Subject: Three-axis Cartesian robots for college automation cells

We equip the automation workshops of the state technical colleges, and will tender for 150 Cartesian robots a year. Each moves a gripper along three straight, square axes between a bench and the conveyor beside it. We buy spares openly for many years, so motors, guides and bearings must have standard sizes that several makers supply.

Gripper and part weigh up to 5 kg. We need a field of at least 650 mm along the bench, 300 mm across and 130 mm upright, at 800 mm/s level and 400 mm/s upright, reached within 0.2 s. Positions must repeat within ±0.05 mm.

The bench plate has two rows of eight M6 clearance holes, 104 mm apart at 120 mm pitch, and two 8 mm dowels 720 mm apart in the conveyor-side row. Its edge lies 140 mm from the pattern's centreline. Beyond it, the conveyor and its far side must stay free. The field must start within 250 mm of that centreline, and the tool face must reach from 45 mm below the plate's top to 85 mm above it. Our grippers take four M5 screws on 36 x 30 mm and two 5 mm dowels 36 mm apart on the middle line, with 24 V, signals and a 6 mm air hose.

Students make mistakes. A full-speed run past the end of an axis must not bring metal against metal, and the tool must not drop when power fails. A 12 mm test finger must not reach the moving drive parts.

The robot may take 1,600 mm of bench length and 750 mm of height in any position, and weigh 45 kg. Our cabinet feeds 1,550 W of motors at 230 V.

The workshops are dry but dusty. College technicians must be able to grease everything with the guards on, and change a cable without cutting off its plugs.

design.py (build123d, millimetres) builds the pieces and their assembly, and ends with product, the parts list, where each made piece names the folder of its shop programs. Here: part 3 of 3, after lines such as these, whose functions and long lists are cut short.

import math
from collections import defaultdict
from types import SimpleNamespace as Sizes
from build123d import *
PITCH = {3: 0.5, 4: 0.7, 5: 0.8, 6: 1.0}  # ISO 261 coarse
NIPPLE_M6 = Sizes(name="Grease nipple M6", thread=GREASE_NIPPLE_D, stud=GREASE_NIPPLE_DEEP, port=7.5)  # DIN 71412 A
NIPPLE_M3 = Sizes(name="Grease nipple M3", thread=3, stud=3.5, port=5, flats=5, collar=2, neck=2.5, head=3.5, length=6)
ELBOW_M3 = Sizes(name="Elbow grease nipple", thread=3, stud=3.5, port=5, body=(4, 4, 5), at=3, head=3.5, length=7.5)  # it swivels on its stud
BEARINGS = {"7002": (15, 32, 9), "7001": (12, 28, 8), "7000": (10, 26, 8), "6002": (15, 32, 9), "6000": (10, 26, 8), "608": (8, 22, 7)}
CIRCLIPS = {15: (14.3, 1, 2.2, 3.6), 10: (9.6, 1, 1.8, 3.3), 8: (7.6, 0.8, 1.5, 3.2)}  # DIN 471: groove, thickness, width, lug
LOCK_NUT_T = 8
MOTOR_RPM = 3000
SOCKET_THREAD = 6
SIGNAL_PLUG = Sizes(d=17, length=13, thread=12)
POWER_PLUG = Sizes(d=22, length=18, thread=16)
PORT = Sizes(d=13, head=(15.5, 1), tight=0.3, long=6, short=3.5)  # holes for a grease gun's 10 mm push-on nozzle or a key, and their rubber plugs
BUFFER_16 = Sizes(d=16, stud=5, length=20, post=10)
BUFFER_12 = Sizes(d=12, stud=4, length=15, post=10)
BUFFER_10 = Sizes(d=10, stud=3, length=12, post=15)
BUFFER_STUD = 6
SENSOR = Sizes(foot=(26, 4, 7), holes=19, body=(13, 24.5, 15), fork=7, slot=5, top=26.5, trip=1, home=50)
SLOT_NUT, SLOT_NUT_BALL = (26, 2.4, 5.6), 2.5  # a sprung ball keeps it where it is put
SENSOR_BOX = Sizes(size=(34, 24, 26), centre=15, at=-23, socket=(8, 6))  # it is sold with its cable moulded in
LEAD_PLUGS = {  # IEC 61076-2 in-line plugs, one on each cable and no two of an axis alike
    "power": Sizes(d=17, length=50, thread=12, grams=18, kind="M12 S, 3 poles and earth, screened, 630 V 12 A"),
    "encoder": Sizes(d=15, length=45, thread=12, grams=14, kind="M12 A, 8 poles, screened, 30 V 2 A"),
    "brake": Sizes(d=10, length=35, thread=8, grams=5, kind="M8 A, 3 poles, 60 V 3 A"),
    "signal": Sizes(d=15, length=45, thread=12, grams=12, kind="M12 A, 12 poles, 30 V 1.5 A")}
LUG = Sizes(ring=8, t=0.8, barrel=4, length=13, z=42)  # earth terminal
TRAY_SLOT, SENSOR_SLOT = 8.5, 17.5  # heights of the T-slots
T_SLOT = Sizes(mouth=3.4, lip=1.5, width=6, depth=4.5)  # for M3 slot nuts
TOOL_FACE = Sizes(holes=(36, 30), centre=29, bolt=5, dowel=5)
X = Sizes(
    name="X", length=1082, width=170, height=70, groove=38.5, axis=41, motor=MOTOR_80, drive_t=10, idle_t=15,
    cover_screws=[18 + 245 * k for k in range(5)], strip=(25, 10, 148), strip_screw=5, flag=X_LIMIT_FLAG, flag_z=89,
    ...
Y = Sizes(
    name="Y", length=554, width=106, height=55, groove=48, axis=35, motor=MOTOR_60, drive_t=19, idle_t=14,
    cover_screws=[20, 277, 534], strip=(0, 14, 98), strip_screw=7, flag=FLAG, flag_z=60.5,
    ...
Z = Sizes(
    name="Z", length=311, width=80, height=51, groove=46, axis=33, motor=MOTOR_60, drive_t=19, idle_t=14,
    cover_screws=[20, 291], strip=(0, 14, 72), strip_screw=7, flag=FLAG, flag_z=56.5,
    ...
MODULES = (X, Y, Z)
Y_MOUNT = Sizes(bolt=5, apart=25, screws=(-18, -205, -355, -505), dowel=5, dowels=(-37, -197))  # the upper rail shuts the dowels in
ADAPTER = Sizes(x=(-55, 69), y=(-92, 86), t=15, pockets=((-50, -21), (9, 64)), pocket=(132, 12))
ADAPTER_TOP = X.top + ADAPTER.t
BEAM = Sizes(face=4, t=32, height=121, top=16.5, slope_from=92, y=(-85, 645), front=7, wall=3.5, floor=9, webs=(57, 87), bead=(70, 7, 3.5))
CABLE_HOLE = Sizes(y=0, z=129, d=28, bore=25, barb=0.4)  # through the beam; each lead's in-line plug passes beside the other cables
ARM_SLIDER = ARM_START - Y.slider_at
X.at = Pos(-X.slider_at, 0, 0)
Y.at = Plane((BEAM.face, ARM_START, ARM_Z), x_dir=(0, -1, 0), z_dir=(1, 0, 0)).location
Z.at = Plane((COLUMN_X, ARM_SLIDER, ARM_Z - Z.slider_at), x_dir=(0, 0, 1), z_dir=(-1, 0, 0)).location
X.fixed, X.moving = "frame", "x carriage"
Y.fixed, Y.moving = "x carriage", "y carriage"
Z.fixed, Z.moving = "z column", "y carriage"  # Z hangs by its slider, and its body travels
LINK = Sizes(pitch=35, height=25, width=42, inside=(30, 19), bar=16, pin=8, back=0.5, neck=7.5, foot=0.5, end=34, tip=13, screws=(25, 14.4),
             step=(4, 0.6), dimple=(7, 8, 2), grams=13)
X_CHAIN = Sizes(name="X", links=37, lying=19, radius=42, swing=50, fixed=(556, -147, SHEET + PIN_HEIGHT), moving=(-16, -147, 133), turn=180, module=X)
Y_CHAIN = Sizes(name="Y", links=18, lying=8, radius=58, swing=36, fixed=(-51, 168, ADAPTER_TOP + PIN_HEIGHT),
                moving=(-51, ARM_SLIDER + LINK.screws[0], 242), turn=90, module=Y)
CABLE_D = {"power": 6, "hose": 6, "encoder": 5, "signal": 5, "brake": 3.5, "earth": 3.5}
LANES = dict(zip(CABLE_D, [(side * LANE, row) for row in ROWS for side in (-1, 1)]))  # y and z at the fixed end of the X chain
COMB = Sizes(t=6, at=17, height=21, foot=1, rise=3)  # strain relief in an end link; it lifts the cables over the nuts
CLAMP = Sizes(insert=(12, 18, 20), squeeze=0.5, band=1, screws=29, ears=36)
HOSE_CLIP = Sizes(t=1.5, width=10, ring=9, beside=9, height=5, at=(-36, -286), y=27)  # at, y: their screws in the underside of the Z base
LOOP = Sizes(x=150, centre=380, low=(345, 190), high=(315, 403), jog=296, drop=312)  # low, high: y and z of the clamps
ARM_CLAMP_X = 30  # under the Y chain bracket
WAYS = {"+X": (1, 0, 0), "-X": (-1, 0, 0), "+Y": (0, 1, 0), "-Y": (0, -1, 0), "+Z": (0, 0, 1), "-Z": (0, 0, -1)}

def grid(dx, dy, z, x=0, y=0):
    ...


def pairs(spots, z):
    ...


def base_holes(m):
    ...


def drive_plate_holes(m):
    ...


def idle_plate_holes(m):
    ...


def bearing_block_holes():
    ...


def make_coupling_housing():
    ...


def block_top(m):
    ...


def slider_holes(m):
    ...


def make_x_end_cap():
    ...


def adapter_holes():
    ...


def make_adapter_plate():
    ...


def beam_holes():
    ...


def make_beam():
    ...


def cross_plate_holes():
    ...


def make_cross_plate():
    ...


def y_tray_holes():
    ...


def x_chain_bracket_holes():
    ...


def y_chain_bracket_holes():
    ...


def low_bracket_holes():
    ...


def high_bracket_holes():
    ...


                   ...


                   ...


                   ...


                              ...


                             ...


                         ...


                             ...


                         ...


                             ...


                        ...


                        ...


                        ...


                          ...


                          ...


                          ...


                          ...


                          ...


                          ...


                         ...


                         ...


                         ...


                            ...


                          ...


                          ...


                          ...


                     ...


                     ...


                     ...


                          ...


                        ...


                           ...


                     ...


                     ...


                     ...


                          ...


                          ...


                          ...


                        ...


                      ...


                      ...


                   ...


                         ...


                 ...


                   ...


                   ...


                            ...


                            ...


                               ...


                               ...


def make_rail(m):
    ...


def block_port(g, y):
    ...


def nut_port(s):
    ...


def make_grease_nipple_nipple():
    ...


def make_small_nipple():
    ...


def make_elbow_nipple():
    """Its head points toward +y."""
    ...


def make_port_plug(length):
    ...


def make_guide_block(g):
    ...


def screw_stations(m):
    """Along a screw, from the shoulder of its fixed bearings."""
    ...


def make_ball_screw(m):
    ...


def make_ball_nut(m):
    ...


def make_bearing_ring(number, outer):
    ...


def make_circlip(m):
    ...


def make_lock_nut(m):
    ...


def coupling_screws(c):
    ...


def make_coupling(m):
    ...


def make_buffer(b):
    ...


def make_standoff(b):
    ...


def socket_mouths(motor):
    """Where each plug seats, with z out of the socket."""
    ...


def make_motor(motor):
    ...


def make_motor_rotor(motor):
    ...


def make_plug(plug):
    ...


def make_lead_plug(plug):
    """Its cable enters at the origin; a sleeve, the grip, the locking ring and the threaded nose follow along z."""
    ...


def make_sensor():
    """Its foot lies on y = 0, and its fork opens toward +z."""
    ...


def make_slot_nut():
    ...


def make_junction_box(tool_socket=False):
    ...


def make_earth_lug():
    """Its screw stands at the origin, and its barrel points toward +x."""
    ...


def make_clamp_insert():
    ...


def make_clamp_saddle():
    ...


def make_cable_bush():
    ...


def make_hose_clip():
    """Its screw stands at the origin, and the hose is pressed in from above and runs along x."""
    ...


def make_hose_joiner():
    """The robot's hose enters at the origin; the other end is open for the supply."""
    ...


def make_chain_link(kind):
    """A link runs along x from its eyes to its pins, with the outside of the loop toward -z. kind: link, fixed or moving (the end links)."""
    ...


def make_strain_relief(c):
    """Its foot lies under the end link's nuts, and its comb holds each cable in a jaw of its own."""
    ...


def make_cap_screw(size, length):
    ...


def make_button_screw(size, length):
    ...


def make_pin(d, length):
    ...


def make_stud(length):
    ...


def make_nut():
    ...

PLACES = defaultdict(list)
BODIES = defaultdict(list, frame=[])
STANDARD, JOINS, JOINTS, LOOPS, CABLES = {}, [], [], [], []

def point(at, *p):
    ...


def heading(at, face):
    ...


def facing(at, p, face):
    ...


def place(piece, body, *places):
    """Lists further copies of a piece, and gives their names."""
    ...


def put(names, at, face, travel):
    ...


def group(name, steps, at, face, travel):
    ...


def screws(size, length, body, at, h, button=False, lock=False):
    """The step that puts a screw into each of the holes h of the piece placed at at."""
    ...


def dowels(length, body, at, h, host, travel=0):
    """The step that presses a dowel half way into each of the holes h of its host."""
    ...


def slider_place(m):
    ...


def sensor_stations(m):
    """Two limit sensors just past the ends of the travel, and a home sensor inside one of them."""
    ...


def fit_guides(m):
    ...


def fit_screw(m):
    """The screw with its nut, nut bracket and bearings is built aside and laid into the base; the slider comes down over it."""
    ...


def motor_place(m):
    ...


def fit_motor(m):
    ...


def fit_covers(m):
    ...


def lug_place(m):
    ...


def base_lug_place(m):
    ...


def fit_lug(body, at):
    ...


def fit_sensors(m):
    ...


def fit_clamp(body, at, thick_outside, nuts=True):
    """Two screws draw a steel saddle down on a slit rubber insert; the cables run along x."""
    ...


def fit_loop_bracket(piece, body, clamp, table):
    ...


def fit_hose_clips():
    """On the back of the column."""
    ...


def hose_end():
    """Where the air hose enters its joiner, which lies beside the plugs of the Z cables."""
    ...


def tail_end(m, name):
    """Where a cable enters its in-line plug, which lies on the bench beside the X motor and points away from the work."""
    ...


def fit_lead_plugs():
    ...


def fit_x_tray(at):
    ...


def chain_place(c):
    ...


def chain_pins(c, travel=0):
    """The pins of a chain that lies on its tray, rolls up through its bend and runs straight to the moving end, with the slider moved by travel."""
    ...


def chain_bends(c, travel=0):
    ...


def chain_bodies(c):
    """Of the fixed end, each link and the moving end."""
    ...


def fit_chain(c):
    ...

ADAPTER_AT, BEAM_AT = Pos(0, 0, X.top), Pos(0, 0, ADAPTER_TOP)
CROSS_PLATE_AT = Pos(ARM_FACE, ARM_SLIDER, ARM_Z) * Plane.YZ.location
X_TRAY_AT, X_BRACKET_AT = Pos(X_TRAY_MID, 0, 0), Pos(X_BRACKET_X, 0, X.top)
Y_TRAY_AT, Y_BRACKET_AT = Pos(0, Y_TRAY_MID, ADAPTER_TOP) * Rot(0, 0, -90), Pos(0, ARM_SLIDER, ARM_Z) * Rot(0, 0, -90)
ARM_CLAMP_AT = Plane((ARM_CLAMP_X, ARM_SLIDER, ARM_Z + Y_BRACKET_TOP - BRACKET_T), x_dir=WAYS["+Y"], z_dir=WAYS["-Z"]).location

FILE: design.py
ORDER = [
    *fit_guides(X), *fit_screw(X), *fit_motor(X), *fit_covers(X), *fit_sensors(X),
    *fit_x_tray(X_TRAY_AT),
    *group("arm beam", [
        {"put": place("Beam", X.moving, BEAM_AT)},
        put(place("Cable bush", X.moving, facing(Pos(), (BEAM.face - BEAM.t, CABLE_HOLE.y, CABLE_HOLE.z), "-X")), BEAM_AT, "-X", 40),
        dowels(12, X.moving, BEAM_AT, beam_holes()["dowels"], "Beam-1"),
        dowels(10, X.moving, BEAM_AT, beam_holes()["module dowels"], "Beam-1"),
        put(place("Adapter plate", X.moving, ADAPTER_AT), BEAM_AT, "-Z", 15),
        screws(6, 16, X.moving, ADAPTER_AT, adapter_holes()["beam screws"], lock=True),
        put(place("Y tray", X.moving, Y_TRAY_AT), Y_TRAY_AT, "-Z", 20),
        screws(4, 8, X.moving, Y_TRAY_AT, y_tray_holes()["screw holes"], button=True, lock=True)], BEAM_AT, "+Z", 40),
    screws(6, 20, X.moving, ADAPTER_AT, adapter_holes()["slider screws"]),
    put(place("X chain bracket", X.moving, X_BRACKET_AT), X_BRACKET_AT, "-Y", 20),
    screws(4, 10, X.moving, X_BRACKET_AT, x_chain_bracket_holes()["screw holes"], lock=True),
    *group("Y module", [*fit_guides(Y), *fit_screw(Y), *fit_motor(Y)], Y.at, "+Z", 80),
    screws(Y_MOUNT.bolt, 10, Y.fixed, Y.at, base_holes(Y)["mounting holes"], lock=True) | {"travel": 70},
    *fit_covers(Y), *fit_sensors(Y),
    *group("Y chain bracket with clamp", [
        {"put": place("Y chain bracket", Y.moving, Y_BRACKET_AT)},
        *fit_clamp(Y.moving, ARM_CLAMP_AT, thick_outside=True, nuts=False)], Y_BRACKET_AT, "+Z", 30),
    screws(4, 10, Y.moving, Y_BRACKET_AT, y_chain_bracket_holes()["screw holes"], lock=True),
    *group("Z module", [
        *fit_guides(Z), *fit_screw(Z), *fit_motor(Z), *fit_covers(Z),
        put(place("Cross plate", Y.moving, CROSS_PLATE_AT), Z.at, "+Z", 40),
        screws(Z.table[0], 14, Y.moving, CROSS_PLATE_AT, cross_plate_holes()["Z slider screws"])], Y.at, "+Z", 160),
    screws(Y.table[0], 12, Y.moving, CROSS_PLATE_AT, cross_plate_holes()["Y slider screws"]),
    *fit_sensors(Z), *fit_hose_clips(),
    *fit_loop_bracket("Lower loop bracket", Y.moving, LOOP.low, low_bracket_holes()),
    *fit_loop_bracket("Upper loop bracket", Z.fixed, LOOP.high, high_bracket_holes()),
    *fit_chain(Y_CHAIN), *fit_chain(X_CHAIN),
    *fit_lug(X.fixed, base_lug_place(Y)), *fit_lug(X.fixed, base_lug_place(Z)), fit_lead_plugs()]
JOINS.append(["Cable bush-1", "Beam-1", "snap"])


# ---------------------------------------------------------------- cables
LEAD_D = 2.5


def on(body, *corners):
    """Corners of a cable's way; the stretch that ends at each lies on this body."""
    return [(body, Vector(*corner)) for corner in corners]


def lane(way, offset):
    """The way of one cable that runs beside the middle of its bundle."""
    out = [(way[0][0], way[0][1] + offset)]
    for (_, a), (body, b), (_, c) in zip(way, way[1:], way[2:]):
        ahead = (b - a).normalized()
        mitre = (ahead + (c - b).normalized()).normalized()
        out.append((body, b + offset - ahead * (offset.dot(mitre) / ahead.dot(mitre))))
        offset -= mitre * (2 * offset.dot(mitre))
    return out + [(way[-1][0], way[-1][1] + offset)]


def lay(name, way, wide=()):
    """Lists a cable, with each corner of its way rounded, those numbered in wide as far as they can be; a stretch on no body hangs free."""
    d = CABLE_D.get(name, LEAD_D)
    runs = [b - a for (_, a), (_, b) in zip(way, way[1:])]
    bends = [0] + [3.6 * d * math.tan(math.radians(a.get_angle(b)) / 2) for a, b in zip(runs, runs[1:])] + [0]
    for k in wide:
        bends[k] = min(runs[k - 1].length, runs[k].length) / 2
    through = []
    for (_, start), (body, _), run, before, after in zip(way, way[1:], runs, bends, bends[1:]):
        spots = [before, run.length - after]
        if body and ("link" in body or spots[1] - spots[0] < 3):
            spots = [run.length / 2 if "link" in body else run.length * before / (before + after)]
        for s in spots if body else []:
            spot = start + run.normalized() * s
            if not through or (spot - through[-1][1]).length > 2:
                through.append([body, spot, run.normalized()])
    CABLES.append({"d": d, "finish": "green plastic" if name == "earth" else "black rubber", "through": through})


def through_chain(c, beside=0):
    """From the tip of the fixed end link to the tip of the moving one."""
    pins, at = chain_pins(c), chain_place(c)
    corners = [(body, point(at, x, beside, z)) for body, (x, z) in zip(chain_bodies(c), pins)]
    (x, z), level = pins[-1], (LINK.neck, LINK.end)
    return (on(c.module.fixed, *[point(at, -s, beside, COMB.rise) for s in reversed(level)], point(at, LINK.neck, beside, 0), corners[c.lying - 1][1]) + corners[c.lying:]
            + on(c.module.moving, *[point(at, x - s, beside, z - COMB.rise) for s in level]))


def plug_entry(m, name):
    """Where a cable enters the side of its plug."""
    plug = POWER_PLUG if name == "power" else SIGNAL_PLUG
    return point(motor_place(m) * socket_mouths(m.motor)[name], plug.d / 2, 0, plug.length - 5)


def box_entry(m, y, z):
    return point(m.at, SENSOR_BOX.at + SENSOR_BOX.size[0] / 2, m.width / 2 + y, z)


def lug_entry(at):
    return point(at, LUG.length, 0, (LUG.barrel + LUG.t) / 2)


def from_base(m, name, middle):
    """One cable of a bundle, from its in-line plug or its earth screw to the end of the bundle's way."""
    way = lane(middle, Vector(0, *LANES[name]))
    x, y, z = way.pop(0)[1]
    if name == "earth":
        start = lug_entry(base_lug_place(m))
        return on(X.fixed, start, start - (0, 15, 0), (start.X, y + 15, start.Z), (x + 10, y, z)) + way
    start = hose_end() if name == "hose" else tail_end(m, name)
    return on(X.fixed, start, start - (15, 0, 0), (x + 40, y, z)) + way


def lay_sensor_leads(m):
    """The farthest sensor's lead lies in the lower T-slot, once it is past the grease port; the nearest goes straight into the box."""
    far, middle, near = sensor_stations(m)
    box, side, high, low = SENSOR_BOX.at - SENSOR_BOX.size[0] / 2, SENSOR.body[0] / 2, 13, 5
    slot = -(T_SLOT.lip + T_SLOT.depth) / 2
    detour, clear = ([], far + 30) if m is X else ([(far + 34, 4, low), (m.port_at + 12, 4, low)], m.port_at + 26)
    ways = [[(far + side, 7, high), (far + 16, 7, high), *detour, (clear, 4, TRAY_SLOT), (clear + 20, slot, TRAY_SLOT),
             (box - 30, slot, TRAY_SLOT), (box - 8, 4, TRAY_SLOT), (box, 4, TRAY_SLOT)],
            [(middle + side, 13, high), (middle + 13, 13, high), (middle + 29, 13, low), (box, 13, low)],
            [(near + side, 18, high), (box, 18, high)]]
    for way in ways:
        lay("sensor", on(m.fixed, *[point(m.at, x, m.width / 2 + y, z) for x, y, z in way]))


def lay_x_cables():
    """Behind the X motor. The base's earth lead joins the motor's earth core in the power plug."""
    for name in ("power", "encoder", "brake"):
        start, end = tail_end(X, name), plug_entry(X, name)
        lay(name, on(X.fixed, start, (end.X - 25, start.Y, start.Z), (end.X, start.Y, end.Z), end))
    start = tail_end(X, "signal")
    end = box_entry(X, 12, start.Z)
    lay("signal", on(X.fixed, start, (end.X + 70, start.Y, start.Z), end + (20, 0, 0), end))
    start, end = tail_end(X, "power") - (0, 5, 0), lug_entry(lug_place(X))
    lay("earth", on(X.fixed, start + (5, 0, 0), (end.X + 90, start.Y, start.Z), (end.X + 25, start.Y, end.Z), end + (12, 0, 0), end))


def lay_y_cables():
    middle = through_chain(X_CHAIN, LINK.screws[1] / 2)
    for name in (*LEAD_PLUGS, "earth"):
        way = from_base(Y, name, middle)
        _, y, z = way.pop()[1]
        if name == "signal":  # over the adapter plate, and down behind it to the underside of the module
            end, x, low = box_entry(Y, 8, 14), 54, ADAPTER_TOP + 4
            way += on(X.moving, (x, y, z), (x, ADAPTER.y[0] - 8, low), (x, 40, low), (end.X, 78, low), (end.X, 96, low), (end.X, 120, end.Z), end)
        elif name == "earth":
            end, x = lug_entry(lug_place(Y)), 62
            way += on(X.moving, (x, y, z), (x, ADAPTER.y[0] - 8, end.Z), (x, 55, end.Z), (end.X, 85, end.Z), end)
        else:
            end = plug_entry(Y, name)
            way += on(X.moving, (end.X, y, z), (end.X, end.Y, min(z, end.Z - 28)), end)
        lay(name, way)


def lay_z_cables():
    """Through both chains and the beam, over the arm, and by the loop that gives Z its travel to the back of the column."""
    hole, (chain_x, chain_y, _) = CABLE_HOLE, Y_CHAIN.moving
    middle, second = through_chain(X_CHAIN, -LINK.screws[1] / 2), through_chain(Y_CHAIN)
    (_, y, z), mouth, out = middle.pop()[1], second.pop(0)[1], second.pop()[1]
    under_motor, turn, high = 42, chain_y - LINK.end - 28, point(ARM_CLAMP_AT, 0, 0, CLAMP.insert[2] / 2).Z
    middle += on(X.moving, (under_motor, y, z), (under_motor, hole.y, hole.z), (chain_x, hole.y, hole.z), (chain_x, mouth.Y - 20, mouth.Z)) + second
    middle += on(Y.moving, (chain_x, turn, out.Z), (chain_x + 30, turn, out.Z), (ARM_CLAMP_X - 30, turn, high), (ARM_CLAMP_X, turn, high),
                 (ARM_CLAMP_X, LOOP.drop, high), (LOOP.x, LOOP.drop, high), (LOOP.x, LOOP.drop, LOOP.low[1]))
    radius, step = (LOOP.high[1] - LOOP.low[1]) / 2, math.pi / 4
    bow = [(LOOP.x, LOOP.centre + radius * math.sin(a) / math.cos(step / 2), LOOP.low[1] + radius * (1 - math.cos(a) / math.cos(step / 2)))
           for a in [(k + 0.5) * step for k in range(4)]]
    middle += on(Y.moving, *bow[:2]) + on(None, bow[2]) + on(Z.fixed, bow[3], (LOOP.x, *LOOP.high))
    for name, y in (("power", 282), ("encoder", 273), ("brake", 264), ("signal", 272), ("earth", 282), ("hose", 289)):
        way = from_base(Z, name, middle)
        x, _, z = way.pop()[1]
        loop = range(len(way) - len(bow), len(way))
        if name == "signal":  # out round the motor's cables, and down
            end = box_entry(Z, y - ARM_SLIDER - Z.width / 2, 10)
            way += on(Z.fixed, (x, y + 28, z), (x + 14, y, z), (x + 14, y, z - 30), end + (0, 0, 15), end)
        elif name == "hose":  # over the other cables, and down the back of the column to the tool face
            end = point(Z.at, -Z.length - Z.idle_t, HOSE_CLIP.y - HOSE_CLIP.beside, -HOSE_CLIP.height)
            way += on(Z.fixed, (x, y, z), (x, y, z + 48), (x + 48, y, z + 48), (x + 48, y, z - 42), (end.X, end.Y, z - 86), end)
        elif name == "earth":
            end = lug_entry(lug_place(Z))
            way += on(Z.fixed, (x, y + 22, z), (x + 14, y, z), (x + 14, y, z - 32), (end.X + 25, y, z - 32), (end.X, end.Y, z - 32), end)
        else:
            end = plug_entry(Z, name)
            way += on(Z.fixed, (x, y, z), (x, y, end.Z), (end.X, y, end.Z), end)
        lay(name, way, loop)


for module in MODULES:
    lay_sensor_leads(module)
lay_x_cables()
lay_y_cables()
lay_z_cables()


# ---------------------------------------------------------------- parts list
def thread(male, d, pitch, start, end):
    return {"male": male, "d": d, "pitch": pitch, "from": start, "to": end}


def port_thread(nipple, at):
    return thread(False, nipple.thread, PITCH[nipple.thread], at.position, point(at, 0, 0, -nipple.port))


def bought(name, material, finish, grams, *threads):
    return {"bought": name, "material": material, "finish": finish, "grams": round(grams, 1), **({"threads": list(threads)} if threads else {})}


def made(material, finish, *names):
    return {name: {"folder": name.lower().replace(" ", "_"), "material": material, "finish": finish} for name in names}


def each(*kinds, of="XYZ"):
    return [f"{axis} {kind}" for kind in kinds for axis in of]


def module_parts(m):
    n, g, s, motor, c, at = m.name, m.guide, m.screw, m.motor, m.coupling, screw_stations(m)
    journal, stub = BEARINGS[s.fixed][0], BEARINGS[s.floating][0]
    guide = f"profile rail and carriage {g.name}, {m.rail_l} long, {g.load} kN"
    screw = f"ball screw and nut {s.d} x {s.lead}, thread {m.length + m.shoulder} long, {s.load} kN" + ", oil hole in the nut's body" * (m is not X)
    servo = (f"AC servo motor {motor.frame} frame, 230 V {motor.watts} W {motor.amps} A, {motor.torque} N m at {MOTOR_RPM} rpm, "
             f"with 17-bit encoder and holding brake {motor.brake} N m")
    sockets = [thread(True, (POWER_PLUG if name == "power" else SIGNAL_PLUG).thread, 1, mouth.position, point(mouth, 0, 0, SOCKET_THREAD))
               for name, mouth in socket_mouths(motor).items()]
    groove, t = CIRCLIPS[stub][:2]
    parts = {
        f"{n} rail": bought(guide, "bearing steel", "ground steel", g.grams_mm * m.rail_l),
        f"{n} guide block": bought(guide, "bearing steel", "ground steel", g.grams, *[port_thread(g.nipple, block_port(g, y)) for y in g.ports],
                                   *[thread(False, g.screw, PITCH[g.screw], p, (*p[:2], g.height - g.deep)) for p in grid(*g.holes, g.height)]),
        f"{n} ball screw": bought(screw, "bearing steel", "bright steel", s.grams_mm * (at.end - at.idle), thread(True, s.d, s.lead, (0, 0, at.idle), (0, 0, 0)),
                                  thread(True, journal, 1, (0, 0, at.lock_nut - 2), (0, 0, at.journal))),
        f"{n} ball nut": bought(screw, "bearing steel", "grey steel", s.nut_grams, *[port_thread(NIPPLE_M6, nut_port(s))] * (m is X),
                                thread(False, s.d, s.lead, (0, 0, s.flange_t - s.nut_l), (0, 0, s.flange_t))),
        f"{n} lock nut": bought(f"self-locking bearing lock nut M{journal}x1", "steel C45", "blackened steel", journal,
                                thread(False, journal, 1, (0, 0, 0), (0, 0, LOCK_NUT_T))),
        f"{n} circlip": bought(f"shaft circlip DIN 471 {stub} x {t}, groove {groove} x {t + 0.1:.1f}", "spring steel", "blackened spring steel", stub / 20),
        f"{n} coupling": bought(f"clamping disc coupling {c.d} x {2 * c.hub + c.discs}, bores {s.end} and {motor.shaft[0]}", "aluminium 7075-T6", "aluminium", c.grams,
                                *[thread(False, c.bolt[0], PITCH[c.bolt[0]], (x, -0.5, z), (x, -c.d / 3, z)) for x, _, z in coupling_screws(c)]),
        f"{n} motor": bought(servo, "aluminium A380", "#23272b paint", 0.75 * motor.grams, *sockets),
        f"{n} motor rotor": bought(servo, "steel C45", "bright steel", 0.25 * motor.grams)}
    for ring, share in (("inner", 0.3), ("outer", 0.7)):
        bore, outside, width = BEARINGS[s.fixed]
        parts[f"{n} fixed bearing {ring}"] = bought(f"angular contact ball bearing {s.fixed}-2RZ, {bore} x {outside} x {width}, sealed and greased, one of a preloaded DB pair",
                                                    "bearing steel", "ground steel", share * 2 * bore)
        parts[f"{n} floating bearing {ring}"] = {"bought": f"BEARING {s.floating}"}
    return parts


PIECES = {
    **made("aluminium 6063-T6", "aluminium", *each("base"), "X near side cover", "X far side cover", *each("side cover", "far side cover", of="YZ"), "Beam"),
    **made("aluminium 6061-T6", "aluminium", *each("drive plate", "idle plate", "slider", "nut bracket"), *each("end cap", of="YZ"),
           "X bearing block", "Coupling housing", "Motor plate", "Adapter plate", "Cross plate"),
    **made("aluminium 6061-T6", "black anodised", "X motor plate"),
    **made("aluminium 5052-H32", "black anodised", *each("top cover")),
    **made("aluminium 5052-H32", "aluminium", *each("clamp strip"), *each("tray", of="XY"), "Lower loop bracket", "Upper loop bracket"),
    **made("structural steel S355", "zinc steel", *each("chain bracket", of="XY"), "X flag", "Flag", "X limit flag"),
    **made("stainless steel 304", "polished stainless steel", "X end cap", "Coupling cover"),
    **made("steel C45", "blackened steel", *each("bearing cap", "spacer")),
    **made("acetal (POM)", "black plastic", "X end block"),
    **module_parts(X), **module_parts(Y), **module_parts(Z),
    **{f"{c.name} chain {part}": bought(f"drag chain {LINK.inside[1]} x {LINK.inside[0]}, R{c.radius}, {c.links} links with end links", "PA6-GF30", "black plastic", LINK.grams)
       for c in (X_CHAIN, Y_CHAIN) for part in ("fixed end", "link", "moving end")},
    **{f"Buffer {b.d}": bought(f"polyurethane buffer {b.d} x {b.length} with stud M{b.stud}", "TPU", "black rubber", b.d * b.d * b.length / 600,
                               thread(True, b.stud, PITCH[b.stud], (0, 0, 0), (0, 0, -BUFFER_STUD)))
       for b in (m.buffer for m in MODULES)},
    **{f"Standoff {b.d}": bought(f"hexagon standoff M{b.stud} x {b.post}, male and female", "free-cutting steel 11SMnPb30", "zinc steel", b.d * b.d * b.post / 200,
                                 thread(True, b.stud, PITCH[b.stud], (0, 0, 0), (0, 0, -BUFFER_STUD)),
                                 thread(False, b.stud, PITCH[b.stud], (0, 0, b.post), (0, 0, b.post - BUFFER_STUD - 1.5)))
       for b in (m.buffer for m in MODULES)},
    **{f"{name.capitalize()} lead plug": bought(f"keyed screw-locking cable plug {plug.kind}, IP67", "PA6", "black plastic", plug.grams) for name, plug in LEAD_PLUGS.items()},
    **{piece: bought(f"keyed angled plug M{plug.thread}, {rating}", "PA6", "white plastic", plug.d, thread(False, plug.thread, 1, (0, 0, 0), (0, 0, SOCKET_THREAD + 1)))
       for piece, plug, rating in (("Power plug", POWER_PLUG, "3 poles and earth, 250 V 16 A"), ("Signal plug", SIGNAL_PLUG, "A-coded, 8 poles, 30 V 2 A"),
                                   ("Brake plug", SIGNAL_PLUG, "B-coded, 2 poles, 60 V 4 A"))},
    **{n.name: bought(name, material, finish, grams, thread(True, n.thread, PITCH[n.thread], (0, 0, 0), (0, 0, -n.stud)))
       for n, name, material, finish, grams in ((NIPPLE_M6, "grease nipple M6, DIN 71412 A, straight", "free-cutting steel 11SMnPb30", "zinc steel", 3.1),
                                                (NIPPLE_M3, "straight grease nipple M3", "brass C360", "brass", 0.8),
                                                (ELBOW_M3, "swivel elbow grease nipple M3, 90 degrees", "brass C360", "brass", 1.2))},
    **{piece: bought(f"rubber blanking bung {PORT.d} x {length}", "rubber NBR", "grey rubber", length / 6) for piece, length in (("Port plug", PORT.long), ("Cover plug", PORT.short))},
    "Slot sensor": bought("photoelectric slot sensor, home or limit switch, 5 mm, NPN, 24 V", "PBT-GF30", "black plastic", 8),
    "Slot nut": bought("twin T-slot nut M3 with sprung ball", "mild steel S235", "zinc steel", 2.5,
                       *[thread(False, 3, PITCH[3], p, (p[0], -SLOT_NUT[1], 0)) for p in pairs([(SENSOR.holes / 2, 0)], 0)]),
    "Sensor junction box": bought("sensor junction box, 3 ways, 24 V", "PBT-GF30", "black plastic", 22),
    "Tool junction box": bought("sensor junction box, 3 ways and an M8 tool socket of 5 poles, 24 V", "PBT-GF30", "black plastic", 25),
    **{f"{c.name} strain relief": bought(f"strain relief comb for a drag chain {LINK.inside[0]} wide, {ways} slit rubber jaws for cables of 3.5 to 6 mm", "PA6-GF30", "black plastic", 3)
       for c, ways in ((X_CHAIN, 2 * len(LANES)), (Y_CHAIN, len(LANES)))},
    "Cable clamp saddle": bought("saddle cable clamp 18 x 20, band 12 wide, two M3", "steel DC01", "zinc steel", 6.5),
    "Cable clamp insert": bought("slit rubber cable clamp insert 18 x 20, for 6 cables of 3.5 to 6 mm", "rubber EPDM", "black rubber", 3.5),
    "Earth lug": bought("serrated ring terminal M4, 1.5 mm2", "brass C260", "zinc steel", 1),
    "Clinch stud": bought("self-clinching flush-head stud M3 x 10, for sheet from 1 mm", "bolt steel 23MnB4", "zinc steel", 0.6, thread(True, 3, PITCH[3], (0, 0, 2), (0, 0, 10))),
    "Cable bush": bought(f"nylon cable grommet bush {CABLE_HOLE.d} x {BEAM.t}", "PA6", "black plastic", 3.5),
    "Hose clip": bought("nylon snap-in clip for a 6 mm hose, one M3", "PA6", "black plastic", 0.6),
    "Hose joiner": bought("straight push-in joiner for 6 mm air hose", "PA6", "black plastic", 6),
    **{piece: {"bought": name} for piece, name in STANDARD.items()}}


def dowel_tolerances(table):
    return {"features": [{"at": Vector(*p) - Vector(*WAYS[h.face]) * h.depth / 2, "d": h.d, "size": "H7", "position": dowel_position(h)}
                         for h in table.values() if h.kind == "ream" for p in (h.at[:1] if h.slot else h.at)]}


def dowel_position(pair):
    span = max((Vector(*a) - Vector(*b)).length for a in pair.at for b in pair.at)
    return next(band for longest, band in DOWEL_POSITIONS if span <= longest)


DOWEL_POSITIONS = ((120, 0.02), (155, 0.025), (200, 0.06), (1000, 0.25))  # up to this far apart, this band; a pair of holes is reamed in one holding
DOWELLED = {"X bearing block": bearing_block_holes(), "Adapter plate": adapter_holes(), "Beam": beam_holes(), "Cross plate": cross_plate_holes(),
            **{f"{m.name} {kind}": table(m) for m in MODULES
               for kind, table in (("base", base_holes), ("drive plate", drive_plate_holes), ("idle plate", idle_plate_holes), ("slider", slider_holes))}}


# ---------------------------------------------------------------- motion
def axis_sense(m):
    """1 if the joint's positive way takes the slider toward the motor."""
    return 1 if m is X else -1


def axis_range(m):
    return sorted(axis_sense(m) * end for end in m.travel)


def axis_joints(m, direction, parent, child):
    name = m.name.lower()
    return [{"name": name, "type": "slide", "on": parent, "moves": child, "at": point(slider_place(m), 0, 0, block_top(m)), "axis": WAYS[direction],
             "range": axis_range(m)},
            {"name": f"{name} screw", "type": "hinge", "on": m.fixed, "moves": f"{name} screw", "at": point(m.at, m.shoulder, 0, m.axis), "axis": heading(m.at, "+X")}]


def axis_drive(m):
    thrust = round(m.motor.torque * math.tau * 0.9 / m.screw.lead * 1000)  # at an efficiency of 0.9
    return {"joint": m.name.lower(), "by": [f"{m.name} motor-1", f"{m.name} motor rotor-1"], "rated": thrust, "peak": 3 * thrust,
            "speed": MOTOR_RPM / 60 * m.screw.lead, "brake": True}


def traverse(start, end, seconds):
    """Both carriages run from one (x, y) to another, speeding up and slowing down, while their chains roll along link by link."""
    count = math.ceil(max(abs(b - a) for a, b in zip(start, end)) / 8)
    weights = [1 / min(1, math.sqrt((min(k, count - 1 - k) + 0.5) / 8)) for k in range(count)]
    steps = []
    for k, weight in enumerate(weights):
        move = {}
        for c, a, b in zip((X_CHAIN, Y_CHAIN), start, end):
            name, value = c.name.lower(), a + (b - a) * (k + 1) / count
            move[name] = value
            for pin, bend, drawn in zip(range(1, c.links + 1), chain_bends(c, axis_sense(c.module) * value), chain_bends(c)):
                if pin not in (c.lying, c.links - 1):
                    move[f"{name} chain {pin}"] = bend - drawn
        steps.append({"move": move, "seconds": seconds * weight / sum(weights), "steady": True})
    return steps


def show():
    """Pick and place from one corner of the working box to the opposite one."""
    pick, drop = zip(axis_range(X), axis_range(Y))
    down, up = [{"move": {"z": z}, "seconds": 0.5} for z in axis_range(Z)]
    return [up, *traverse((0, 0), pick, 0.8), down, up, *traverse(pick, drop, 1.3), down, up, *traverse(drop, (0, 0), 1), {"move": {"z": 0}, "seconds": 0.4}]


def copies(piece, shape):
    return [at * shape for at in PLACES[piece]]


if __name__ == "__main__":
    assembly = Compound(children=[
        *copies("X base", make_x_base()),  # X base
        *copies("Y base", make_y_base()),  # Y base
        *copies("Z base", make_z_base()),  # Z base
        *copies("X near side cover", make_x_near_side_cover()),  # X near side cover
        *copies("X far side cover", make_x_far_side_cover()),  # X far side cover
        *copies("Y side cover", make_y_side_cover()),  # Y side cover
        *copies("Z side cover", make_z_side_cover()),  # Z side cover
        *copies("Y far side cover", make_y_far_side_cover()),  # Y far side cover
        *copies("Z far side cover", make_z_far_side_cover()),  # Z far side cover
        *copies("Beam", make_beam()),  # Beam
        *copies("X drive plate", make_x_drive_plate()),  # X drive plate
        *copies("Y drive plate", make_y_drive_plate()),  # Y drive plate
        *copies("Z drive plate", make_z_drive_plate()),  # Z drive plate
        *copies("X idle plate", make_x_idle_plate()),  # X idle plate
        *copies("Y idle plate", make_y_idle_plate()),  # Y idle plate
        *copies("Z idle plate", make_z_idle_plate()),  # Z idle plate
        *copies("X slider", make_x_slider()),  # X slider
        *copies("Y slider", make_y_slider()),  # Y slider
        *copies("Z slider", make_z_slider()),  # Z slider
        *copies("X nut bracket", make_x_nut_bracket()),  # X nut bracket
        *copies("Y nut bracket", make_y_nut_bracket()),  # Y nut bracket
        *copies("Z nut bracket", make_z_nut_bracket()),  # Z nut bracket
        *copies("Y end cap", make_y_end_cap()),  # Y end cap
        *copies("Z end cap", make_z_end_cap()),  # Z end cap
        *copies("X bearing block", make_x_bearing_block()),  # X bearing block
        *copies("Coupling housing", make_coupling_housing()),  # Coupling housing
        *copies("Motor plate", make_motor_plate()),  # Motor plate
        *copies("Adapter plate", make_adapter_plate()),  # Adapter plate
        *copies("Cross plate", make_cross_plate()),  # Cross plate
        *copies("X motor plate", make_x_motor_plate()),  # X motor plate
        *copies("X top cover", make_x_top_cover()),  # X top cover
        *copies("Y top cover", make_y_top_cover()),  # Y top cover
        *copies("Z top cover", make_z_top_cover()),  # Z top cover
        *copies("X clamp strip", make_x_clamp_strip()),  # X clamp strip
        *copies("Y clamp strip", make_y_clamp_strip()),  # Y clamp strip
        *copies("Z clamp strip", make_z_clamp_strip()),  # Z clamp strip
        *copies("X tray", make_x_tray()),  # X tray
        *copies("Y tray", make_y_tray()),  # Y tray
        *copies("X chain bracket", make_x_chain_bracket()),  # X chain bracket
        *copies("Y chain bracket", make_y_chain_bracket()),  # Y chain bracket
        *copies("Lower loop bracket", make_lower_loop_bracket()),  # Lower loop bracket
        *copies("Upper loop bracket", make_upper_loop_bracket()),  # Upper loop bracket
        *copies("X flag", make_x_flag()),  # X flag
        *copies("X limit flag", make_x_limit_flag()),  # X limit flag
        *copies("Flag", make_flag()),  # Flag

        *copies("X end cap", make_x_end_cap()),  # X end cap
        *copies("Coupling cover", make_coupling_cover()),  # Coupling cover
        *copies("X bearing cap", make_x_bearing_cap()),  # X bearing cap
        *copies("Y bearing cap", make_y_bearing_cap()),  # Y bearing cap
        *copies("Z bearing cap", make_z_bearing_cap()),  # Z bearing cap
        *copies("X spacer", make_x_spacer()),  # X spacer
        *copies("Y spacer", make_y_spacer()),  # Y spacer
        *copies("Z spacer", make_z_spacer()),  # Z spacer
        *copies("X end block", make_x_end_block()),  # X end block
        *copies("X rail", make_rail(X)),  # X rail
        *copies("X guide block", make_guide_block(X.guide)),  # X guide block
        *copies("X ball screw", make_ball_screw(X)),  # X ball screw
        *copies("X ball nut", make_ball_nut(X)),  # X ball nut
        *copies("X lock nut", make_lock_nut(X)),  # X lock nut
        *copies("X circlip", make_circlip(X)),  # X circlip
        *copies("X coupling", make_coupling(X)),  # X coupling
        *copies("X motor", make_motor(X.motor)),  # X motor
        *copies("X motor rotor", make_motor_rotor(X.motor)),  # X motor rotor
        *copies("X fixed bearing inner", make_bearing_ring(X.screw.fixed, outer=False)),  # X fixed bearing inner
        *copies("X floating bearing inner", make_bearing_ring(X.screw.floating, outer=False)),  # X floating bearing inner
        *copies("X fixed bearing outer", make_bearing_ring(X.screw.fixed, outer=True)),  # X fixed bearing outer
        *copies("X floating bearing outer", make_bearing_ring(X.screw.floating, outer=True)),  # X floating bearing outer
        *copies("Y rail", make_rail(Y)),  # Y rail
        *copies("Y guide block", make_guide_block(Y.guide)),  # Y guide block
        *copies("Y ball screw", make_ball_screw(Y)),  # Y ball screw
        *copies("Y ball nut", make_ball_nut(Y)),  # Y ball nut
        *copies("Y lock nut", make_lock_nut(Y)),  # Y lock nut
        *copies("Y circlip", make_circlip(Y)),  # Y circlip
        *copies("Y coupling", make_coupling(Y)),  # Y coupling
        *copies("Y motor", make_motor(Y.motor)),  # Y motor
        *copies("Y motor rotor", make_motor_rotor(Y.motor)),  # Y motor rotor
        *copies("Y fixed bearing inner", make_bearing_ring(Y.screw.fixed, outer=False)),  # Y fixed bearing inner
        *copies("Y floating bearing inner", make_bearing_ring(Y.screw.floating, outer=False)),  # Y floating bearing inner
        *copies("Y fixed bearing outer", make_bearing_ring(Y.screw.fixed, outer=True)),  # Y fixed bearing outer
        *copies("Y floating bearing outer", make_bearing_ring(Y.screw.floating, outer=True)),  # Y floating bearing outer
        *copies("Z rail", make_rail(Z)),  # Z rail
        *copies("Z guide block", make_guide_block(Z.guide)),  # Z guide block
        *copies("Z ball screw", make_ball_screw(Z)),  # Z ball screw
        *copies("Z ball nut", make_ball_nut(Z)),  # Z ball nut
        *copies("Z lock nut", make_lock_nut(Z)),  # Z lock nut
        *copies("Z circlip", make_circlip(Z)),  # Z circlip
        *copies("Z coupling", make_coupling(Z)),  # Z coupling
        *copies("Z motor", make_motor(Z.motor)),  # Z motor
        *copies("Z motor rotor", make_motor_rotor(Z.motor)),  # Z motor rotor
        *copies("Z fixed bearing inner", make_bearing_ring(Z.screw.fixed, outer=False)),  # Z fixed bearing inner
        *copies("Z floating bearing inner", make_bearing_ring(Z.screw.floating, outer=False)),  # Z floating bearing inner
        *copies("Z fixed bearing outer", make_bearing_ring(Z.screw.fixed, outer=True)),  # Z fixed bearing outer
        *copies("Z floating bearing outer", make_bearing_ring(Z.screw.floating, outer=True)),  # Z floating bearing outer
        *copies("X chain fixed end", make_chain_link("fixed")),  # X chain fixed end
        *copies("X chain link", make_chain_link("link")),  # X chain link
        *copies("X chain moving end", make_chain_link("moving")),  # X chain moving end
        *copies("Y chain fixed end", make_chain_link("fixed")),  # Y chain fixed end
        *copies("Y chain link", make_chain_link("link")),  # Y chain link
        *copies("Y chain moving end", make_chain_link("moving")),  # Y chain moving end
        *copies("Buffer 16", make_buffer(BUFFER_16)),  # Buffer 16
        *copies("Buffer 12", make_buffer(BUFFER_12)),  # Buffer 12
        *copies("Buffer 10", make_buffer(BUFFER_10)),  # Buffer 10
        *copies("Standoff 16", make_standoff(BUFFER_16)),  # Standoff 16
        *copies("Standoff 12", make_standoff(BUFFER_12)),  # Standoff 12
        *copies("Standoff 10", make_standoff(BUFFER_10)),  # Standoff 10
        *copies("Power plug", make_plug(POWER_PLUG)),  # Power plug
        *copies("Signal plug", make_plug(SIGNAL_PLUG)),  # Signal plug
        *copies("Brake plug", make_plug(SIGNAL_PLUG)),  # Brake plug
        *copies("Power lead plug", make_lead_plug(LEAD_PLUGS["power"])),  # Power lead plug
        *copies("Encoder lead plug", make_lead_plug(LEAD_PLUGS["encoder"])),  # Encoder lead plug
        *copies("Brake lead plug", make_lead_plug(LEAD_PLUGS["brake"])),  # Brake lead plug
        *copies("Signal lead plug", make_lead_plug(LEAD_PLUGS["signal"])),  # Signal lead plug
        *copies("Grease nipple M6", make_grease_nipple_nipple()),  # Grease nipple M6
        *copies("Grease nipple M3", make_small_nipple()),  # Grease nipple M3
        *copies("Elbow grease nipple", make_elbow_nipple()),  # Elbow grease nipple
        *copies("Port plug", make_port_plug(PORT.long)),  # Port plug
        *copies("Cover plug", make_port_plug(PORT.short)),  # Cover plug
        *copies("Slot sensor", make_sensor()),  # Slot sensor
        *copies("Slot nut", make_slot_nut()),  # Slot nut
        *copies("Sensor junction box", make_junction_box()),  # Sensor junction box
        *copies("Tool junction box", make_junction_box(tool_socket=True)),  # Tool junction box
        *copies("X strain relief", make_strain_relief(X_CHAIN)),  # X strain relief
        *copies("Y strain relief", make_strain_relief(Y_CHAIN)),  # Y strain relief
        *copies("Earth lug", make_earth_lug()),  # Earth lug
        *copies("Clinch stud", make_stud(10)),  # Clinch stud
        *copies("Cable clamp saddle", make_clamp_saddle()),  # Cable clamp saddle
        *copies("Cable clamp insert", make_clamp_insert()),  # Cable clamp insert
        *copies("Cable bush", make_cable_bush()),  # Cable bush
        *copies("Hose clip", make_hose_clip()),  # Hose clip
        *copies("Hose joiner", make_hose_joiner()),  # Hose joiner
        *copies("Button screw M3x5", make_button_screw(3, 5)),  # Button screw M3x5
        *copies("Button screw M3x5 with thread lock", make_button_screw(3, 5)),  # Button screw M3x5 with thread lock
        *copies("Button screw M3x6", make_button_screw(3, 6)),  # Button screw M3x6
        *copies("Button screw M3x8", make_button_screw(3, 8)),  # Button screw M3x8
        *copies("Button screw M3x10 with thread lock", make_button_screw(3, 10)),  # Button screw M3x10 with thread lock
        *copies("Button screw M4x8 with thread lock", make_button_screw(4, 8)),  # Button screw M4x8 with thread lock
        *copies("Cap screw M3x6", make_cap_screw(3, 6)),  # Cap screw M3x6
        *copies("Cap screw M3x8", make_cap_screw(3, 8)),  # Cap screw M3x8
        *copies("Cap screw M3x10", make_cap_screw(3, 10)),  # Cap screw M3x10
        *copies("Cap screw M3x10 with thread lock", make_cap_screw(3, 10)),  # Cap screw M3x10 with thread lock
        *copies("Cap screw M3x12", make_cap_screw(3, 12)),  # Cap screw M3x12
        *copies("Cap screw M4x6", make_cap_screw(4, 6)),  # Cap screw M4x6
        *copies("Cap screw M4x10 with thread lock", make_cap_screw(4, 10)),  # Cap screw M4x10 with thread lock
        *copies("Cap screw M4x12", make_cap_screw(4, 12)),  # Cap screw M4x12
        *copies("Cap screw M4x14", make_cap_screw(4, 14)),  # Cap screw M4x14
        *copies("Cap screw M4x14 with thread lock", make_cap_screw(4, 14)),  # Cap screw M4x14 with thread lock
        *copies("Cap screw M4x16", make_cap_screw(4, 16)),  # Cap screw M4x16
        *copies("Cap screw M4x55", make_cap_screw(4, 55)),  # Cap screw M4x55
        *copies("Cap screw M5x10 with thread lock", make_cap_screw(5, 10)),  # Cap screw M5x10 with thread lock
        *copies("Cap screw M5x12", make_cap_screw(5, 12)),  # Cap screw M5x12
        *copies("Cap screw M5x16", make_cap_screw(5, 16)),  # Cap screw M5x16
        *copies("Cap screw M5x18", make_cap_screw(5, 18)),  # Cap screw M5x18
        *copies("Cap screw M5x20", make_cap_screw(5, 20)),  # Cap screw M5x20
        *copies("Cap screw M6x16", make_cap_screw(6, 16)),  # Cap screw M6x16
        *copies("Cap screw M6x16 with thread lock", make_cap_screw(6, 16)),  # Cap screw M6x16 with thread lock
        *copies("Cap screw M6x20", make_cap_screw(6, 20)),  # Cap screw M6x20
        *copies("Dowel 3x12", make_pin(3, 12)),  # Dowel 3x12
        *copies("Dowel 4x10", make_pin(4, 10)),  # Dowel 4x10
        *copies("Dowel 5x10", make_pin(5, 10)),  # Dowel 5x10
        *copies("Dowel 6x12", make_pin(6, 12)),  # Dowel 6x12
        *copies("Nut M3 with thread lock", make_nut()),  # Nut M3 with thread lock
    ])

    product = {
        "name": "Cantilever Cartesian robot of three linear modules",
        "yearly": 150,
        "pieces": PIECES,
        "bodies": BODIES,
        "joins": JOINS,
        "joints": [*axis_joints(X, "+X", X.fixed, X.moving), *axis_joints(Y, "+Y", Y.fixed, Y.moving), *axis_joints(Z, "+Z", Z.moving, Z.fixed), *JOINTS],
        "loops": LOOPS,
        "couples": [{"follows": f"{m.name.lower()} screw", "drive": m.name.lower(), "ratio": -axis_sense(m) * 360 / m.screw.lead,
                     "between": [f"{m.name} ball screw-1", f"{m.name} ball nut-1"], "unit": True} for m in MODULES],
        "drives": [axis_drive(m) for m in MODULES],
        "tools": [{"on": "Z idle plate-1", "at": point(Z.at, -Z.length - Z.idle_t, 0, TOOL_FACE.centre), "payload_kg": 5}],
        # The cabinet is left out. Its leads meet the robot's beside the X motor, clear of the working box: each power, encoder, brake and
        #   signal cable is a ready-made lead with a locking plug of its own, so that mains and low voltage share no connector.
        # 230 V three-phase from the X drive, 4.7 A (14 A peak for a second): power cable 3 x 0.75 and earth.
        # 230 V three-phase from the Y and Z drives, 2.6 A each (7.8 A peak): power cables 3 x 0.5 and earth, through the X chain,
        #   and for Z on through the beam, the Y chain and the loop.
        # Earth: each motor by its power cable; each body by an unbroken 1.5 mm2 lead of its own, with a serrated lug and a screw at each end.
        #   Those of Y and Z end on the X drive plate. The beam's pads and the Y base's underside are left bare, and bond the beam.
        # 5 V from each drive, 0.2 A: its encoder, by a screened cable of three pairs beside the power cable.
        # 24 V from the cabinet's supply, 3 A: three brakes of 0.4 A, each by its own cable from its drive's brake relay, and nine slot sensors
        #   of 35 mA, each by its lead to its axis's junction box and by that box's signal cable to the controller's inputs (limits normally closed).
        # The tool takes 24 V 1 A and three lines from the socket of the Z junction box (8 x 0.14 signal cable), and its air by a 6 mm hose beside the Z cables.
        # Each drive has its breaker in the cabinet, and its overload trip guards the motor.
        # The cabinet's two-channel stop button takes the torque off all drives and drops the brake relays; the robot works behind a guard.
        "cables": CABLES,
        "order": ORDER,
        "show": show(),
        "tolerances": {piece: dowel_tolerances(table) for piece, table in DOWELLED.items()},
        "stands": False,
        "mounted": ["X base-1"],
        # Sixteen M6 screws from below, 9 deep, hold it along the edge of a bench plate, and the tool face reaches 54 down past that edge.
        "edge": [0, 1, 140],  # over a flat table it needs a riser of 60 plus the height of tool and work
        "spec": {"grams": 32000, "volts": 230, "watts": sum(m.motor.watts for m in MODULES)},
    }
